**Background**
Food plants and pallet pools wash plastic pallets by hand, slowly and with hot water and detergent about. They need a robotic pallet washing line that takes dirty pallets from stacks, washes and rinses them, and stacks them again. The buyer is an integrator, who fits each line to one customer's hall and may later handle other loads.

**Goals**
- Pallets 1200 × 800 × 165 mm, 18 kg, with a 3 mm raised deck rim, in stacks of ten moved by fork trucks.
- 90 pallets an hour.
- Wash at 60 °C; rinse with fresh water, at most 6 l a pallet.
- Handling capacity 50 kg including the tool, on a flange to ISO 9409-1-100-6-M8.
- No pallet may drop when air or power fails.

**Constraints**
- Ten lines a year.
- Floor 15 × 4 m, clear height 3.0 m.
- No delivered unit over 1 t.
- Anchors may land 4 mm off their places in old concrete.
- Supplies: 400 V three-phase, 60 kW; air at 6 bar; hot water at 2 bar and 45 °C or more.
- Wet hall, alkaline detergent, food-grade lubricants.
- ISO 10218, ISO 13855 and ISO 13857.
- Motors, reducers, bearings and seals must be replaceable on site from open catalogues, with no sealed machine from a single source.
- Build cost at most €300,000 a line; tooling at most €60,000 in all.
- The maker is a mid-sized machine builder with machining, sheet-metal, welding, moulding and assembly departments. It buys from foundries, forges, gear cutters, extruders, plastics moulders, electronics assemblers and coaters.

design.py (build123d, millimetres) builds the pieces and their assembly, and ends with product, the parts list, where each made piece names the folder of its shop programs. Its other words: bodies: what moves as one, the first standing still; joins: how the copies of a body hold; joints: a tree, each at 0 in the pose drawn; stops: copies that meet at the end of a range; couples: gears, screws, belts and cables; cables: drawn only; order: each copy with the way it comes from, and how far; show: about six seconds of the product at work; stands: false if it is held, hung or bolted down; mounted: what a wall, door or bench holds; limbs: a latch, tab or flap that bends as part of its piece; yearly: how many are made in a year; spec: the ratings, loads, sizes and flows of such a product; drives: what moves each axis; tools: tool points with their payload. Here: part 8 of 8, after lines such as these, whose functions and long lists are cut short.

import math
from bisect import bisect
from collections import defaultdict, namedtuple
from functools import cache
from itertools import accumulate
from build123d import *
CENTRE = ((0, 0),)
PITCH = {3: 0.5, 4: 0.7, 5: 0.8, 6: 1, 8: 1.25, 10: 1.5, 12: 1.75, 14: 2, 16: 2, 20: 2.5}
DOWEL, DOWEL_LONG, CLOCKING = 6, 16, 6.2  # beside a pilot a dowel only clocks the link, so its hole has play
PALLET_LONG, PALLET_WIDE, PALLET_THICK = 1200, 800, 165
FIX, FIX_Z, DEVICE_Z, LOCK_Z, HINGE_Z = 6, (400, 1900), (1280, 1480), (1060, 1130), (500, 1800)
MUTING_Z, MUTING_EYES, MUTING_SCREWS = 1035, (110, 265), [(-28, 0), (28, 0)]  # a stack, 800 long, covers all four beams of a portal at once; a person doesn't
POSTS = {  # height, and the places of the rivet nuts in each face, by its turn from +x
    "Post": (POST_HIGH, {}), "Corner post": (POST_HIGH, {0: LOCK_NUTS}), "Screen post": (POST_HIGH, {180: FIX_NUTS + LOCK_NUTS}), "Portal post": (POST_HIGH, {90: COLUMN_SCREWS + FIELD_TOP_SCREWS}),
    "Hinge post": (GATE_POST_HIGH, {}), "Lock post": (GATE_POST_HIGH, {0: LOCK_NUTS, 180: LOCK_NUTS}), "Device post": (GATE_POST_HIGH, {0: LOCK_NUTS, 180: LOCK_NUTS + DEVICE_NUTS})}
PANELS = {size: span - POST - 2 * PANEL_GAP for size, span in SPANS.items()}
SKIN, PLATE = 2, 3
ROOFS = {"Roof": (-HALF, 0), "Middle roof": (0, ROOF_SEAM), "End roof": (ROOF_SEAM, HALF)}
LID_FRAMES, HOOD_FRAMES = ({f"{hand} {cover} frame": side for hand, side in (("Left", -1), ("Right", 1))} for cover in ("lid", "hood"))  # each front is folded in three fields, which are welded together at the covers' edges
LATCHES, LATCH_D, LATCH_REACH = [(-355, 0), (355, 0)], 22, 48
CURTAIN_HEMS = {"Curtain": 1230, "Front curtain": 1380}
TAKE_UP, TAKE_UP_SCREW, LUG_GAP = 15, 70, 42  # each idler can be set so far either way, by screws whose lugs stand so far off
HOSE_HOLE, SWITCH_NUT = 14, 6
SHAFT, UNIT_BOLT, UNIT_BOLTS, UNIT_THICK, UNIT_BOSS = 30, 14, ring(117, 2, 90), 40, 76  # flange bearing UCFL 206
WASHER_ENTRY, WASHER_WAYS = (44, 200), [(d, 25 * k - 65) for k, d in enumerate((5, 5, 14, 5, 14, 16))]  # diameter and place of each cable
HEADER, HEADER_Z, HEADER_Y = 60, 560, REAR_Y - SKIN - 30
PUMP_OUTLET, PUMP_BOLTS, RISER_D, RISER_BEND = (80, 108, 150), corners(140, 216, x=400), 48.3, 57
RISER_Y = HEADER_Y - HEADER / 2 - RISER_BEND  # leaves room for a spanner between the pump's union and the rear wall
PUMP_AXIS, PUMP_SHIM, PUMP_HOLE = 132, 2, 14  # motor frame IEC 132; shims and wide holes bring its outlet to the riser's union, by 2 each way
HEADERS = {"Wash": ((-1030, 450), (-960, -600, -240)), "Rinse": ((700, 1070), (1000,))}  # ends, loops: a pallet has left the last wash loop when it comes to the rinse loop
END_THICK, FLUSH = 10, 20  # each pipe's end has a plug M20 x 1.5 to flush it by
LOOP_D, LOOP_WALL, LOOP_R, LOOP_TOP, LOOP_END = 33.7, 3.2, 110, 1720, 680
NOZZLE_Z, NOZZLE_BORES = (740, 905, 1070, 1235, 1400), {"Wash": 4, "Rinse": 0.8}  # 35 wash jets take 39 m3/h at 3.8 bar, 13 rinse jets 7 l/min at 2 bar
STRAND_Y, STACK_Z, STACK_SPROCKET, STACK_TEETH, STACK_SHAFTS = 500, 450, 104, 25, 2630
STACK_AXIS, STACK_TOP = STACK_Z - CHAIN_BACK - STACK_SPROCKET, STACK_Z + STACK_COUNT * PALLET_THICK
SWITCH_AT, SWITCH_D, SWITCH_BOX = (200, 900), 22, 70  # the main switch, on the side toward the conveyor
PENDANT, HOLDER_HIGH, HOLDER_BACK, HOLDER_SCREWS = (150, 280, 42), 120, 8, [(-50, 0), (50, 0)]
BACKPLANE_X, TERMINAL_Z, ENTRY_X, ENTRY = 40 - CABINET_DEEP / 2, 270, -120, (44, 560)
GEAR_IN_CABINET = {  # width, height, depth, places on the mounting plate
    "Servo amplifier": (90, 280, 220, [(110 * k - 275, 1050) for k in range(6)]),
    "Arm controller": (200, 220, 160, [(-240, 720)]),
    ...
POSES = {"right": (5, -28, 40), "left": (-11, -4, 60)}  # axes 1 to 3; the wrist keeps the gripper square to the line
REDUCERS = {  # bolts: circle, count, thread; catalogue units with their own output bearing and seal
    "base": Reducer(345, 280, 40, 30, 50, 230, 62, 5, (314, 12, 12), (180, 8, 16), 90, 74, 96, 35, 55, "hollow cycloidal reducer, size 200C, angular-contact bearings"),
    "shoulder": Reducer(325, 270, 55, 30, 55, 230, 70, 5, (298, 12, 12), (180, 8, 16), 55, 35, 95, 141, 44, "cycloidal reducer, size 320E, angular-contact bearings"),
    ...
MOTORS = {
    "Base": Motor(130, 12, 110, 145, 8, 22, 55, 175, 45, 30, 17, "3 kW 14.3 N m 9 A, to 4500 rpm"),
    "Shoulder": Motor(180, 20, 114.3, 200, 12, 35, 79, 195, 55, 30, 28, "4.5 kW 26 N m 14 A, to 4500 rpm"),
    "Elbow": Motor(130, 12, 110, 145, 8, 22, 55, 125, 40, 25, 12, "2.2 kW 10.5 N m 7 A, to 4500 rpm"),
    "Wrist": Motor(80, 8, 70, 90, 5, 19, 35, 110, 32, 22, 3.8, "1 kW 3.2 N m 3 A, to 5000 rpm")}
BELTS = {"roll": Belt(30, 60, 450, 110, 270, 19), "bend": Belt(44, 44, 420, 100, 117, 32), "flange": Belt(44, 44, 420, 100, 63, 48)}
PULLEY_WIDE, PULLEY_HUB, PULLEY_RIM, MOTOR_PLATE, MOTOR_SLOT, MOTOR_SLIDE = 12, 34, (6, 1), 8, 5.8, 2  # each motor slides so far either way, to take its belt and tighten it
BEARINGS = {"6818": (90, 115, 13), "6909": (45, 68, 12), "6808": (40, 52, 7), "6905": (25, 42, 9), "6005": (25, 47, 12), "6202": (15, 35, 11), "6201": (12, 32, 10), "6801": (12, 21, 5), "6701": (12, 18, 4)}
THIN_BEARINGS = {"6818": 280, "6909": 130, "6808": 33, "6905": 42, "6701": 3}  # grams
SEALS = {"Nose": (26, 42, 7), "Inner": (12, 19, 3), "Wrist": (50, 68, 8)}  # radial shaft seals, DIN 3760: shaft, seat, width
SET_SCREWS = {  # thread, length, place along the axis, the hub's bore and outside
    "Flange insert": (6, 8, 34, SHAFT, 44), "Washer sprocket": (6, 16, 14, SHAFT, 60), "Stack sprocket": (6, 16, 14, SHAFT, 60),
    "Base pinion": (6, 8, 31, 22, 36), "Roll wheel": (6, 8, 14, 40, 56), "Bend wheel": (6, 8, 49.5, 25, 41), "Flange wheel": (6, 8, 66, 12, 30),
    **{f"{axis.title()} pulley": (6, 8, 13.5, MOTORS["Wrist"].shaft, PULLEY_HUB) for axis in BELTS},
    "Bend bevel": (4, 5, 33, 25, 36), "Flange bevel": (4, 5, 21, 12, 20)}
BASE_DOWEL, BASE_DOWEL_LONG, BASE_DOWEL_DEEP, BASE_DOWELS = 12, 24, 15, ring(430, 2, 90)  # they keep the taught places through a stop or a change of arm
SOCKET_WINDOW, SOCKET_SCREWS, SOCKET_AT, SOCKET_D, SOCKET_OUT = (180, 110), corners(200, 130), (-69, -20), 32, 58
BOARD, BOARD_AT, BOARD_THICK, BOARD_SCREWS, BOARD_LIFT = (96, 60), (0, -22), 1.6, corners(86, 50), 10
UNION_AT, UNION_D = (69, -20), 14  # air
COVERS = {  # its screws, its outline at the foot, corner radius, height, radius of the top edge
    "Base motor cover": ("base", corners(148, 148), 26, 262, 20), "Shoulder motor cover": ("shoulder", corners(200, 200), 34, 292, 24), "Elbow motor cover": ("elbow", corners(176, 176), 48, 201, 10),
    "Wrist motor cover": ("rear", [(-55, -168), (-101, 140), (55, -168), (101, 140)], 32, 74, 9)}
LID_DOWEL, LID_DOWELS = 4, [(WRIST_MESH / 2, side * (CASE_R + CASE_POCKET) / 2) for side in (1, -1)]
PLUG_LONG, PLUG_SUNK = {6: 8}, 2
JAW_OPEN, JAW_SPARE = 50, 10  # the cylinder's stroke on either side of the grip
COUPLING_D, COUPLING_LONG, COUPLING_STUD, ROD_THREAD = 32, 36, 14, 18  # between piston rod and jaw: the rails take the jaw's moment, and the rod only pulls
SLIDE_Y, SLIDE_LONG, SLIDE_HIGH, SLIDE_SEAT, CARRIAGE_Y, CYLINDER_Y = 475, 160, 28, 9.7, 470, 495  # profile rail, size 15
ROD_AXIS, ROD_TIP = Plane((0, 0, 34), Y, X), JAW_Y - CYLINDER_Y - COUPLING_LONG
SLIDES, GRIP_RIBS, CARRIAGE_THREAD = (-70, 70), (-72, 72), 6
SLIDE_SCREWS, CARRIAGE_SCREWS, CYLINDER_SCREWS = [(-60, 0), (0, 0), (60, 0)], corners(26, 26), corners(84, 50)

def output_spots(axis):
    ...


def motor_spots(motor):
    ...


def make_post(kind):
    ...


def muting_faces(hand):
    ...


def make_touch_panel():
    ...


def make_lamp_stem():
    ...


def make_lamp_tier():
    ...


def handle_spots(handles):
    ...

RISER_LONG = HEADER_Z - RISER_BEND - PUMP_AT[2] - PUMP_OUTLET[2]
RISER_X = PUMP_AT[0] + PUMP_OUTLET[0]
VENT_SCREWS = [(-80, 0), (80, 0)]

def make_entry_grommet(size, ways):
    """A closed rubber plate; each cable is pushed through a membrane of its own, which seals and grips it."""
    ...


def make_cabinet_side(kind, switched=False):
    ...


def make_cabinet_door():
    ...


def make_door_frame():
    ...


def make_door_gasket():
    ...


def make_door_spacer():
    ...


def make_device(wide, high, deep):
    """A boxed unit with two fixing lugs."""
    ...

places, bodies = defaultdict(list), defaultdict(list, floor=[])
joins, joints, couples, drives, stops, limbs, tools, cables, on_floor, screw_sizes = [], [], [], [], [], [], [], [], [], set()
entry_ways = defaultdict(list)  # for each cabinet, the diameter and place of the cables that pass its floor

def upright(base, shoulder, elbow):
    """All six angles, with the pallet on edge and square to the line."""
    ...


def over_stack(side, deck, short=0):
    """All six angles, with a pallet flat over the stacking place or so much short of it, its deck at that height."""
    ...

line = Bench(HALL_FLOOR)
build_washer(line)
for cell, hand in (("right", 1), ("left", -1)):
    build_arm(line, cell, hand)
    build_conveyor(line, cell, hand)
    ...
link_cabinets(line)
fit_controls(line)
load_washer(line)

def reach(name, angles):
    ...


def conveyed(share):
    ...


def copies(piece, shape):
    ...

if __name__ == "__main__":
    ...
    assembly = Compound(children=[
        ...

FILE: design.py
        *copies("Circuit breaker", make_device(*GEAR_IN_CABINET["Circuit breaker"][:3])),  # Circuit breaker
        *copies("Isolator", make_device(*GEAR_IN_CABINET["Isolator"][:3])),  # Isolator
        *copies("Signal strip", make_device(*GEAR_IN_CABINET["Signal strip"][:3])),  # Signal strip
        *copies("Terminal strip", make_device(*GEAR_IN_CABINET["Terminal strip"][:3])),  # Terminal strip
        *copies("Cabinet door", make_cabinet_door()),  # Cabinet door
        *copies("Door frame", make_door_frame()),  # Door frame
        *copies("Door spacer", make_door_spacer()),  # Door spacer
        *copies("Door gasket", make_door_gasket()),  # Door gasket
        *copies("Lock post", make_post("Lock post")),  # Lock post
        *copies("Inlet switch side", make_cabinet_side("Inlet", switched=True)),  # Inlet switch side
        *copies("Outlet side", make_cabinet_side("Outlet")),  # Outlet side
        *copies("Left entry grommet", make_entry_grommet(ENTRY, entry_ways[-1])),  # Left entry grommet
        *copies("Touch panel", make_touch_panel()),  # Touch panel
        *copies("Lamp stem", make_lamp_stem()),  # Lamp stem
        *copies("Green lamp", make_lamp_tier()),  # Green lamp
        *copies("Amber lamp", make_lamp_tier()),  # Amber lamp
        *copies("Red lamp", make_lamp_tier()),  # Red lamp
    ])


# ================================================================ Product
STAINLESS, IRON, CAST_ALLOY, ALLOY, GEAR_STEEL = "stainless steel 304", "ductile iron", "aluminium A356", "aluminium 6061-T6", "case-hardening steel 16MnCr5"
GREY, ORANGE, DARK = "#8f9092 paint", "#b5824c paint", "#505052 paint"
BLASTED, BRUSHED, BRIGHT = "#77777a bead-blasted stainless steel", "#6a6972 brushed stainless steel", "stainless steel"
MADE = {
    (IRON, GREY): ["Lower arm"],
    (IRON, ORANGE): ["Base", "Turret"],
    (CAST_ALLOY, ORANGE): ["Elbow housing", *COVERS, "Shoulder cap"],
    (CAST_ALLOY, GREY): ["Forearm", "Wrist nose", "Wrist body"],
    (ALLOY, GREY): ["Wrist cheek", "Wrist lid", "Roll flange"],
    (ALLOY, ORANGE): ["Elbow lid", "Motor plate"],
    (ALLOY, "aluminium"): ["Bearing cartridge"],
    ("aluminium 7075-T6", "aluminium"): ["Roll wheel", "Bend wheel", "Flange wheel"],
    (GEAR_STEEL, "steel"): ["Base wheel", "Base pinion"],
    ("alloy steel 42CrMo4", "steel"): ["Wrist spindle"],
    ("steel C45", "steel"): ["Roll tube", "Bend shaft"],
    ("hardened shaft steel", "steel"): ["Flange shaft"],
    ("FR4", "green plastic"): ["Encoder board"],
    ("mild steel S235", DARK): ["Pedestal bed", "Pedestal wall", "Pedestal top"],
    ("rubber NBR", "black rubber"): ["Jaw pad", "Elbow gasket"],
    ("silicone", "#5d6f9f plastic"): [*CURTAIN_HEMS, "Lower flap", "Upper flap"],
    ("HDPE", "#2fa12c plastic"): ["Chain guide"],
    ("HDPE", "#4a4a4e plastic"): ["Track strip"],
    (STAINLESS, BLASTED): [
        *POSTS, "Post foot", "Stile", "Panel tab", *[f"{size} {part}" for size in PANELS for part in ("rail", "infill")], "Portal beam", "Gate beam", "Beam tab", "Gate strip", "Lamp bracket", "Side screen", "Mirrored screen",
        "Side beam", "Cross beam", "Guard beam", "Chain beam", "Return beam", "Brace", "Conveyor leg", "Leg saddle", "Leg tie",
        "Drive fork", "Idler fork", "Idler lug", "Eye tab", "Guide post", "Side guide", "Drive guard", "Foot block", "Vent collar", "Screen strip",
        "Idler guard", "Nip plate"],
    (STAINLESS, BRUSHED): [
        "Washer floor", "Infeed wall", "End wall", "Lower front", "Hood front", *LID_FRAMES, *HOOD_FRAMES, *ROOFS, "Roof cap", "Rear wall", "Hood door", "Service lid", "Skirt cover", "Foot bar", "Canopy", "Canopy side", "Curtain bar",
        "Infeed side", "Outfeed side", "Tunnel side", "Infeed floor", "Outfeed floor", "Trough end", "Trough leg", "Leg block", "Cross bar", "Chain track", "Drive cover", "Drive box end",
        "Frame tie", "Pump bearer", "Pump bed", "Trough saddle", "Tension lug", "Cabinet shell", "Cabinet front", "Inlet side", "Outlet side", "Inlet switch side", "Outlet switch side", "Cabinet door"],
    (STAINLESS, BRIGHT): [
        "Tool flange", "Socket plate", "Gripper beam", "Gripper rib", "Jaw", "Tank", "Tank bulkhead", "Intake skirt", "Vortex plate", "Sieve ledge", "Sieve", "Sieve end", "Drip tray",
        "Wash header", "Rinse header", "Header end", "Spray loop", "Under pipe", "Loop end", "Suction pipe", "Riser", "Overflow pipe", "Door rib", "Door sill", "Lid collar",
        "Roller rod", "Lower guide rail", "Upper guide rail", "Rail bracket", "Drive shaft", "Idle shaft", "Stack shaft", "Guide rod", "Brace end", "Mounting plate",
        "Partition", "Flap bar", "Seal sleeve", "Splash rim", "Door frame"],
}


def thread(d, z0, z1, spot=(0, 0), male=False, pitch=None):
    return {"male": male, "d": d, "pitch": pitch or PITCH[d], "from": [*spot, z0], "to": [*spot, z1]}


def radial(hub):
    """The thread of a set screw in a hub."""
    d, _, z, shaft, outside = SET_SCREWS[hub]
    return [{"male": False, "d": d, "pitch": PITCH[d], "from": [0, outside / 2, z], "to": [0, shaft / 2, z]}]


def bought(name, grams, finish="steel", material="steel", threads=()):
    return {"bought": name, "finish": finish, "material": material, "grams": round(grams, 1), **({"threads": list(threads)} if threads else {})}


def stainless(name, grams, threads=()):
    return bought(name, grams, BRIGHT, STAINLESS, threads)


def reducer_pieces(axis, unit):
    name, bolt = f"{unit.kind}, {unit.ratio}:1, sealed", unit.output_bolts[2]
    tapped_ = [thread(bolt, unit.face, unit.face - 2 * bolt, spot) for spot in output_spots(axis)]
    return {f"{axis.title()} reducer {part}": bought(name, 1000 * unit.kg * share, threads=threads) for part, share, threads in (("case", 0.38, ()), ("output", 0.58, tapped_), ("input", 0.04, ()))}


def motor_pieces(size, motor):
    name = f"AC servo motor 400 V {motor.rating}, {motor.flange} flange, with 24 V brake, 17-bit absolute encoder and shaft seal"
    parts = (("stator", 0.62, "black paint"), ("rotor", 0.24, "steel"), ("brake", 0.13, "dark grey paint"), ("encoder", 0.01, "black plastic"))
    ears = [thread(motor.thread, 0, motor.ear, spot) for spot in motor_spots(motor) if size == "Wrist"]
    return {f"{size} motor {part}": bought(name, 1000 * motor.kg * share, finish, threads=ears * (part == "stator")) for part, share, finish in parts}


def gearmotor_pieces(size, rating, grams):
    name = f"shaft-mounted worm gear motor 400 V {rating}, hollow shaft 30"
    return {f"{size} gearmotor": bought(name, grams, DARK, "aluminium"), f"{size} gearmotor hub": bought(name, 1500)}


CYLINDER, LAMP, UNIT, HINGE = "square air cylinder 50 x 60, side-tapped, with check valves and end switches", "signal tower 24 V 6 W, three tiers", "stainless flange bearing UCFL 206", "stainless weld-on hinge 100"
LATCH = "stainless quarter-turn latch with a spring detent at both ends"
pieces = {
    **{name: {"folder": name.lower().replace(" ", "_"), "material": material, "finish": finish} for (material, finish), names in MADE.items() for name in names},
    **{name: entry for axis, unit in REDUCERS.items() for name, entry in reducer_pieces(axis, unit).items()},
    **{name: entry for size, motor in MOTORS.items() for name, entry in motor_pieces(size, motor).items()},
    **gearmotor_pieces("Washer", "0.25 kW 280:1 with slip clutch", 11000),
    **gearmotor_pieces("Stack", "0.55 kW 80:1", 14000),
    # Screws are stainless, A2-70; bolts are class 12.9, zinc-flake coated. All that are in the arms and drives get thread locker, and the arms' flanges get sealant, which is not drawn
    **{f"{kind} M{d}x{long}": {"bought": f"ISO4762 M{d}x{long}", "finish": BRIGHT if kind == "Screw" else "zinc steel"} for kind, d, long in sorted(screw_sizes)},
    **{f"Bearing {size} {ring_}": {"bought": f"BEARING {size}"} for size in BEARINGS if size not in THIN_BEARINGS for ring_ in ("inner", "outer")},  # sealed on both sides
    **{f"Bearing {size} {ring_}": bought(f"deep-groove ball bearing {size}-2RS", grams * share)
       for size, grams in THIN_BEARINGS.items() for ring_, share in (("inner", 0.3), ("outer", 0.7))},
    "Countersunk screw": {"bought": "ISO10642 M6x35", "finish": BRIGHT},
    **{f"Set screw M{d}x{long}": {"bought": f"ISO4026 M{d}x{long}", "finish": BRIGHT} for d, long, *_ in (*SET_SCREWS.values(), *PLUG_LONG.items())},
    "Take-up screw": {"bought": f"ISO4017 M10x{TAKE_UP_SCREW}", "finish": BRIGHT},
    **{f"Nut M{d}": {"bought": f"ISO4032 M{d}", "finish": BRIGHT} for d in (10, UNIT_BOLT)},
    **{f"Plain washer M{d}": {"bought": f"ISO7089 M{d}", "finish": BRIGHT} for d in (5, 10)},
    "Plain washer M12": bought("hardened washer EN 14399-6, 13 x 24 x 3", 7.5, "zinc steel"),
    "Clinch nut": {"bought": "CLINCH M5", "finish": BRIGHT, "material": "stainless steel 17-4PH"},  # the age-hardened kind, made for stainless sheet up to 90 HRB
    "Rivet nut": stainless("closed-end rivet nut M6, knurled", 5, [thread(FIX, -5, -17)]),
    "Earth stud": stainless("weld stud M6 for the earth wire, with ring terminal and nut", 9),
    "Door spacer": stainless("spacer washer 5.3 x 10 x 2", 1),
    "Door gasket": bought("self-adhesive EPDM foam tape 12 x 3", 20, "black rubber", "foam"),
    "Cable gland": stainless("cable gland M32x1.5 for four leads", 80, [thread(SOCKET_D, 0, -10, male=True, pitch=1.5)]),
    "Harness clip": stainless("rubber-lined pipe clip 38 with M8 stud", 70, [thread(8, 0, -12, male=True)]),
    "Hose tie": bought("cable tie 9 x 400 with a second loop", 6, "#8f9092 plastic", "PA6"),
    "Harness bush": bought("split cable grommet 70 with four ways, which grips its cables", 45, "black rubber", "rubber EPDM"),
    "Hose grommet": bought("grommet 8 x 14", 1, "black rubber", "rubber EPDM"),  # the grommets' inner lips are not drawn
    **{name: bought(f"membrane cable grommet {long} x {wide}, IP65, with {len(ways)} ways that grip their cables", 0.5 * long, "black rubber", "rubber EPDM")
       for name, (wide, long), ways in (("Entry grommet", WASHER_ENTRY, WASHER_WAYS), ("Right entry grommet", ENTRY, entry_ways[1]), ("Left entry grommet", ENTRY, entry_ways[-1]))},
    "Lock nut M20": {"bought": "ISO7040 M20", "finish": BRIGHT},
    **{f"Dowel {d}": {"bought": f"ISO2338 {d}x{DOWEL_LONG}"} for d in (LID_DOWEL, DOWEL, 8)},
    "Dowel 12": {"bought": f"ISO2338 {BASE_DOWEL}x{BASE_DOWEL_LONG}"},
    "Key": stainless("parallel key DIN 6885 A 8x7x36", 15),
    "Bend bevel": bought("hardened spiral mitre gear, module 2, 26 teeth, lapped with its mate", 170, threads=radial("Bend bevel")),
    "Flange bevel": bought("hardened spiral mitre gear, module 1.5, 20 teeth, lapped with its mate", 35, threads=radial("Flange bevel")),
    "Wrist gear": bought("spur gear, module 1.5, 52 teeth, bore 16, case-hardened to 58 HRC, flanks ground to ISO 1328 grade 5", 420),
    **{f"{axis.title()} pulley": bought(f"flanged timing pulley 5M for a 9 mm belt, {belt.pulley} teeth, hub {belt.level - MOTOR_PLATE - 2} long, bore 19 with keyway", 3 * belt.pulley + belt.level - 40, "aluminium", "aluminium", radial(f"{axis.title()} pulley"))
       for axis, belt in BELTS.items()},
    **{name: bought(f"high-torque timing belt {BELTS[axis].long}-5M-9, glass cords", 15, "dark grey rubber", "TPU") for name, axis in (("Roll belt", "roll"), ("Wrist belt", "bend"))},
    "Centre pipe": bought("cable guard tube 72 x 2 with collar, for size 200C", 150, "black plastic", "acetal (POM)"),
    "Bend shim": bought("shim washers, bore 25, stacked to 1 mm", 2),
    "Flange shim": bought("shim washers, bore 12, stacked to 1 mm", 0.3),
    "Lid shim": bought("shim washers for a bore of 32, stacked to 1 mm", 1.7),
    "Circlip": {**bought("circlip DIN 472 47 x 1.75; at the locating bearing it is picked by thickness to 0.03 of play", 6, "blackened steel", "spring steel"), "flexible": True},
    **{f"{kind} seal": bought(f"radial shaft seal {shaft} x {seat} x {wide}, FKM", (seat ** 2 - shaft ** 2) * wide / 700, "black rubber", "rubber FKM") for kind, (shaft, seat, wide) in SEALS.items()},
    **{f"Breather M{d}": stainless(f"headless breather screw M{d} with an oil- and watertight membrane", d / 3, [thread(d, 0, -PLUG_LONG[d], male=True)]) for d in PLUG_LONG},
    "Power socket": bought("keyed heavy-duty connector, size 24 B, 690 V, with its hood: 9 contacts of 70 A, 21 of 16 A and earth", 900, "grey paint", "aluminium"),
    "Socket": bought("keyed circular connector M32, 26 contacts 60 V 7 A, screened, with its plug", 190, "zinc steel", "zinc", [thread(SOCKET_D, 0, -22, male=True, pitch=1.5)]),
    "Socket nut": bought("lock nut M32x1.5", 18, "brass", "brass", [thread(SOCKET_D, 0, 5, pitch=1.5)]),
    "Board pillar": bought("hexagon spacer M3 x 10, male and female", 2, "brass", "brass", [thread(3, 0, -PLATE, male=True), thread(3, BOARD_LIFT, 3)]),
    "Slide rail": stainless("profile rail, size 15 x 160", 230),
    "Carriage": stainless("ball carriage for a profile rail, size 15, M4 x 6 deep", 180, [thread(4, SLIDE_HIGH, SLIDE_HIGH - CARRIAGE_THREAD, spot) for spot in CARRIAGE_SCREWS]),
    "Cylinder": bought(CYLINDER, 750, "aluminium", "aluminium", [thread(6, 0, 10, spot) for spot in CYLINDER_SCREWS]),
    "Piston": bought(CYLINDER, 280, threads=[{"male": False, "d": 10, "pitch": PITCH[10], "from": [ROD_TIP, 0, 34], "to": [ROD_TIP - ROD_THREAD, 0, 34]}]),
    "Rod coupling": stainless("self-aligning rod coupling M10 for 2500 N, which takes up 2 mm and 5 degrees", 150, [thread(10, 0, -COUPLING_STUD, male=True), thread(10, COUPLING_LONG, COUPLING_LONG - ROD_THREAD)]),
    "Air valve": bought("5/2 double solenoid valve 24 V 2 W, which keeps its place without current; twin outlets", 220, "black plastic", "aluminium"),
    "Air unit": bought("air filter and regulator with shut-off and 24 V pressure switch", 450, "dark grey plastic", "aluminium"),
    "Air union": bought("push-in bulkhead union for 8 mm hose", 30, "nickel", "brass", [thread(UNION_D, 0, -16, male=True, pitch=1)]),
    "Union nut": bought("lock nut M14x1", 4, "nickel", "brass", [thread(UNION_D, 0, 4, pitch=1)]),
    **{f"Anchor M{d}": bought(f"stainless A4 wedge anchor M{d} with nut", grams, BRIGHT, "stainless steel 316") for d, grams in ((8, 42), (10, 70), (20, 460))},
    "Post cap": bought("ribbed tube plug 60 x 60", 25, "black plastic", "LDPE"),
    "Hinge pin": stainless(HINGE, 100),
    "Hinge barrel": stainless(HINGE, 70),
    "Gate lock": bought("magnetic guard lock 24 V 7 W, 1000 N, two channels, with escape release", 450, DARK, "zinc"),
    "Gate buffer": bought("floor door stop with rubber ring, anchored", 500, BLASTED, STAINLESS),  # its anchor is not drawn
    **{name: bought(f"{role} of a safety light curtain 24 V 5 W, type 4, resolution 14 mm, 30 ms, with muting, in its column", 8000, "#5b5b66 paint", "aluminium", [
        {**thread(FIX, 0, 0), "from": list(face.from_local_coords((*spot, 0))), "to": list(face.from_local_coords((*spot, -14)))} for face in muting_faces(hand) for spot in MUTING_SCREWS])
       for name, role, hand in (("Light curtain", "sender", 1), ("Light curtain receiver", "receiver", -1))},
    "Light curtain top": bought("cascade segment of a safety light curtain 24 V 2 W, type 4, resolution 14 mm", 450, "#77777a paint", "aluminium"),
    **{name: bought(f"muting arm with two through-beam photoelectric sensors 24 V, {hand} hand", 700, DARK, "aluminium") for name, hand in (("Muting arm", "right"), ("Mirrored muting arm", "left"))},
    "Stop station": bought("push-button station 24 V, IP67: two-channel emergency stop, reset and request", 450, "yellow plastic", "PC"),
    "Latch body": stainless(LATCH, 50, [thread(LATCH_D, 0, -7, male=True, pitch=1)]),
    "Latch cam": stainless(LATCH, 35),
    "Latch bezel": stainless("round nut M22x1, 28 across", 9, [thread(LATCH_D, 0, 5, pitch=1)]),
    "Flush plug": stainless("hexagon screw plug M20x1.5 with its seal", 60, [thread(FLUSH, 0, -END_THICK, male=True, pitch=1.5)]),
    "Riser elbow": stainless("weld elbow 48.3 x 2, 90 degrees, radius 57", 210),
    "Touch panel": bought("touch panel 24 V 12 W with emergency stop, in its housing", 5500, DARK, STAINLESS),
    "Lamp stem": bought(LAMP, 160, "black plastic", "PC", [thread(FIX, 0, -13, male=True)]),
    **{f"{colour} lamp": bought(LAMP, 45, f"{tint} plastic", "PC") for colour, tint in (("Green", "#1f5a2a"), ("Amber", "#c08a1e"), ("Red", "#8c1d18"))},
    "Levelling foot": bought("stainless levelling foot M16", 420, BLASTED, STAINLESS, [thread(16, 26, 104, male=True)]),
    "Anchored foot": bought("stainless levelling foot M16 with two fixing holes", 780, BLASTED, STAINLESS, [thread(16, 26, 104, male=True)]),
    "Handle": bought("bow handle 120, M6 inserts", 60, "black plastic", "PA6", [thread(6, 0, 11, spot) for spot in handle_spots(CENTRE)]),
    "Pump": stainless("centrifugal pump 400 V 7.5 kW, 39 m3/h at 4 bar, with unions", 68000, [thread(10, -PUMP_AXIS, 15 - PUMP_AXIS, spot) for spot in PUMP_BOLTS]),
    "Pump shim": stainless("motor shims 50 x 34, stacked to 2 mm", 25),
    "Suction bellows": stainless("stainless expansion bellows DN 80 x 130 with weld ends, 10 mm along and 3 across", 600),
    "Heater": stainless("screw-in heater 400 V 9 kW with thermostat and thermal cut-out", 2600, [thread(47.8, 0, -20, male=True, pitch=2.309)]),
    "Heater socket": stainless("weld socket G 1 1/2", 150, [thread(47.8, 25, 0, pitch=2.309)]),
    "Probe socket": stainless("weld socket G 1/2", 45, [thread(21, 20, 0, pitch=1.814)]),
    "Temperature probe": stainless("temperature probe Pt100", 200, [thread(21, 0, -15, male=True, pitch=1.814)]),
    "Level switch": stainless("level switch 24 V", 200, [thread(21, 0, -15, male=True, pitch=1.814)]),
    "Water valve": stainless("solenoid valve 3/4 inch 24 V 8 W, weld ends", 900),
    "Drain valve": stainless("ball valve 1 1/2 inch, weld ends", 1600),
    "Dosing pump": bought("detergent dosing pump 24 V 15 W", 1500, "dark grey plastic", "PP"),
    **{f"{kind} nozzle": stainless(f"flat jet nozzle 65 degrees, bore {d}", 14, [thread(10, 0, -6, male=True, pitch=1)]) for kind, d in NOZZLE_BORES.items()},
    "Cover switch": stainless("inductive safety switch 24 V, M12, range 4 mm, two channels, for series wiring, IP69K", 30, [thread(12, 0, -SKIN - SWITCH_NUT, male=True, pitch=1)]),
    "Switch nut": stainless("round weld nut M12x1, 30 across", 28, [thread(12, 0, SWITCH_NUT, pitch=1)]),
    "Return roller": bought("chain return roller 25, bore 16, cut to length", 88, "#4a4a4e plastic", "PP-GF30"),
    "Photo eye": stainless("photoelectric sensor 24 V, M12", 30, [thread(12, 0, -5, male=True, pitch=1)]),
    "Deck sensor": stainless("analogue distance sensor 24 V, M12, 20 to 250 mm within 0.5, IP67", 30, [thread(12, 0, -5, male=True, pitch=1)]),
    "Flange housing": stainless(UNIT, 600),
    "Flange insert": stainless(UNIT, 320, radial("Flange insert")),
    "Washer sprocket": stainless("sprocket 19 teeth, pitch 25.4, bore 30 with keyway", 2400, radial("Washer sprocket")),
    "Washer chain": bought("stainless roller chain 16B-1 with a cross slat on every fourth link", 46000, BRUSHED, STAINLESS),
    "Stack sprocket": bought("stainless sprocket 16B-1, 25 teeth, bore 30 with keyway", 4000, BLASTED, STAINLESS, radial("Stack sprocket")),
    **{name: bought("stainless idler sprocket 16B-1, 25 teeth, with its sealed ball bearing", grams, BLASTED, STAINLESS) for name, grams in (("Stack idler", 3800), ("Idler sleeve", 200))},
    "Stack chain": bought("stainless roller chain 16B-1 with straight plates, dry-running, riveted endless", 16000, BRUSHED, STAINLESS),
    "Vent hood": bought("hose-proof hood for a filter fan", 900, BLASTED, STAINLESS, [thread(5, 0, 8, spot) for spot in VENT_SCREWS]),
    "Filter fan": bought("filter fan 24 V 6 W", 450, "light grey plastic", "ABS"),
    **{name: bought(rating, grams, "dark grey plastic", "ABS V0") for name, rating, grams in (
        ("Servo amplifier", "servo amplifier 400 V 15 A, 45 A peak, with safe torque off and brake output", 4200), ("Arm controller", "six-axis motion controller and PLC 24 V 60 W", 3500),
        ("Safety controller", "safety controller 24 V, PL d", 600), ("Power supply", "power supply 400 V to 24 V 20 A", 1200), ("Inverter", "frequency inverter 400 V 0.75 kW", 1500),
        ("Contactor", "contactor 400 V 80 A, coil 24 V, with mirror contact", 900), ("Isolator", "fused isolator 400 V 80 A", 900), ("Circuit breaker", "motor circuit breaker 400 V, to 32 A", 350),
        ("Fuse module", "electronic fuse module 24 V, eight channels of 1 to 6 A", 200), ("Zone monitor", "safe speed and zone monitor 24 V for six axes, PL d", 600),
        ("Signal strip", "75 three-level terminal blocks 250 V 20 A on their rail", 1300),
        ("Terminal strip", "54 terminal blocks 800 V 57 A and 6 of 101 A for the feed on their rail, with earth terminals and cable grips", 1500))},
    "Main switch": bought("main switch 400 V 80 A, three poles, for a 22 mm hole", 300, "dark grey plastic", "ABS V0", [thread(SWITCH_D, 0, 16, pitch=1.5)]),
    "Stop contacts": bought("switch block 24 V, two break contacts, for a 22 mm hole", 50, "dark grey plastic", "ABS V0", [thread(SWITCH_D, 0, 16, pitch=1.5)]),
    "Stop button": bought("latching mushroom head 40", 40, "red plastic", "PA6", [thread(SWITCH_D, 0, -16, male=True, pitch=1.5)]),
    "Mode contacts": bought("switch block 24 V, two channels, automatic or teach, for a 22 mm hole", 50, "dark grey plastic", "ABS V0", [thread(SWITCH_D, 0, 16, pitch=1.5)]),
    "Mode key": bought("lockable selector head, two positions", 50, "black plastic", "PA6", [thread(SWITCH_D, 0, -16, male=True, pitch=1.5)]),
    "Teach pendant": bought("teach pendant 24 V 8 W, IP65, with three-position enabling switch and emergency stop", 1100, "dark grey plastic", "PC-ABS"),
    "Pendant holder": bought("wall holder for a hand-held terminal", 280, "black plastic", "PA6", [thread(5, 0, HOLDER_BACK, spot) for spot in HOLDER_SCREWS]),
    "Brake release": bought("push-button station 24 V, IP67: six guarded hold-to-run buttons", 450, "dark grey plastic", "PC"),
    "Switch handle": bought("lockable handle for a main switch", 60, "red plastic", "PA6", [thread(SWITCH_D, 0, -16, male=True, pitch=1.5)]),
    "Pallet": {**bought("hygienic Euro pallet 1200 x 800", 18000, "#c4c4c4 plastic", "HDPE"), "prop": True},
}

product = {
    "name": "Robotic pallet washing line",
    "yearly": 10,
    "pieces": pieces,
    "bodies": bodies,
    "joins": joins,
    "joints": joints,
    "stops": stops,
    "limbs": limbs,
    "couples": couples,
    "drives": drives,
    "tools": tools,
    # Each cabinet: 400 V three-phase through its main switch and 80 A fuses to circuit breakers for the power supply, the amplifiers and the inverters.
    # Two contactors in series feed six servo amplifiers (15 A, 45 A peak) and the inverters, and in the left cabinet the washer too.
    # The left cabinet alone feeds the washer, so that one main switch locks all of it out; the right one only bonds it to earth.
    # 24 V, 20 A from the power supply, through the fuse module: brakes 2 x 6 A, controllers 4 A, valves and dosing pump 3 A, safety devices, coils, and fans, panel and lamp 2 A each, sensors 1 A.
    # 5.2 V, 1 A for the encoders comes from the arm controller; the encoder board's 3.6 V cell keeps their turn counters, on a line of its own.
    # Axes 1 to 6: motor and brake on one amplifier each, by the 24 mm cable, the power socket (70 A contacts for axes 1 to 3, 16 A for the wrist and the brakes) and the harness.
    # Each encoder's data pair goes through the encoder board and the 14 mm cable to its amplifier and the zone monitor; that cable also serves the air valve, the jaw switches and the deck sensors (analogue inputs).
    # Stack gearmotor: first inverter, 10 mm cable. Washer gearmotor: second inverter of the left cabinet, 10 mm cable.
    # Pump, 14 A: third contactor and a breaker of its own, 16 mm cable. Heaters, 2 x 13 A: fourth contactor and a breaker, 14 mm cables. The lower level switch stops both.
    # Photo eyes, level switches, temperature probe and air pressure switch: controller inputs, 5 mm cables. Water valves, dosing pump and lamp: controller outputs, 6 mm cables.
    # Emergency stops, all outside the guards: touch panel, both gates, washer's front, and at each loading end the rear corner (8 mm cables) and the cabinet. Any one stops the whole line.
    # They, the gate locks and the light curtains (6 mm cables) have two channels of the safety controller, which drops both contactors and the brakes until a reset. The jaws stay shut.
    # The muting arms plug into their curtain (5 mm leads), which lets a stack by only while the chains run and its four beams are broken in turn.
    # The zone monitor trips the safety controller before axes 1 to 3 leave their working sectors, or arm, gripper or pallet come within their stopping distance of the fence.
    # It also trips if any of them is faster than 250 mm/s within 1000 of a light curtain, or anywhere while an arm is taught.
    # Teaching (ISO 10218): the mode selector sets the safety controller to teach, where the pendant's enabling switch (8 mm lead) stands in for that cell's gate lock; the chains stay off.
    # The release buttons on each pedestal (8 mm cable) put the brakes' 24 V, which no contactor cuts, straight on one brake each, so that a stopped arm can be moved by hand.
    # Cover switches, one a door and three a lid (4 mm leads): the left safety controller, which stops pump, heaters, valves and chain. A 9 mm cable links the two cabinets' controllers and safety controllers.
    # Cabinet, door, fence, conveyor, pedestal and washer each have an earth wire from the terminals to a stud of their own; the arms are earthed through their motor cables.
    "cables": cables,
    "order": line.steps,
    "show": [
        {"move": {"stack take-off": 150, **{f"{cell} latch {number}": 90 for cell in POSES for number in (1, 2)}}, "seconds": 0.4},
        {"move": {**reach("right", upright(5, -32, 40)), **reach("left", upright(-9, -20, 52)), **conveyed(0.2)}, "seconds": 1},
        {"move": {**reach("right", (20, 0, -5, 0, 95, 35)), **reach("left", (-30, -20, 5, 0, 90, -150)), **conveyed(0.5)}, "seconds": 1.5},
        {"move": {**reach("right", over_stack(1, 1300, 300)), **reach("left", over_stack(-1, STACK_TOP + 40, 640)), **conveyed(0.8)}, "seconds": 1.5},
        {"move": {**reach("right", over_stack(1, 1000)), **reach("left", over_stack(-1, STACK_TOP + 40)), **conveyed(1)}, "seconds": 1},
        {"move": {**reach("right", over_stack(1, STACK_Z + PALLET_THICK)), **reach("left", over_stack(-1, STACK_TOP))}, "seconds": 1},
        {"move": {f"{cell} jaw {number}": way * JAW_OPEN for cell, way in (("left", -1), ("right", 1)) for number in (1, 2)}, "seconds": 0.6}],
    "stands": False,
    "mounted": on_floor,
    "spec": {"size": [13000, 3420, None], "grams": 4_000_000, "volts": 400, "watts": 52000,
             "hot": {"Heater-1": 100, "Heater-2": 100},
             "flows": [{"of": "water", "bar": 4, "in": line.point(RISER_X, RISER_Y, HEADER_Z - RISER_LONG), "out": line.point(HEADERS["Wash"][1][-1], HEADER_Y - LOOP_D, NOZZLE_Z[0]), "bore": 4}]},
}
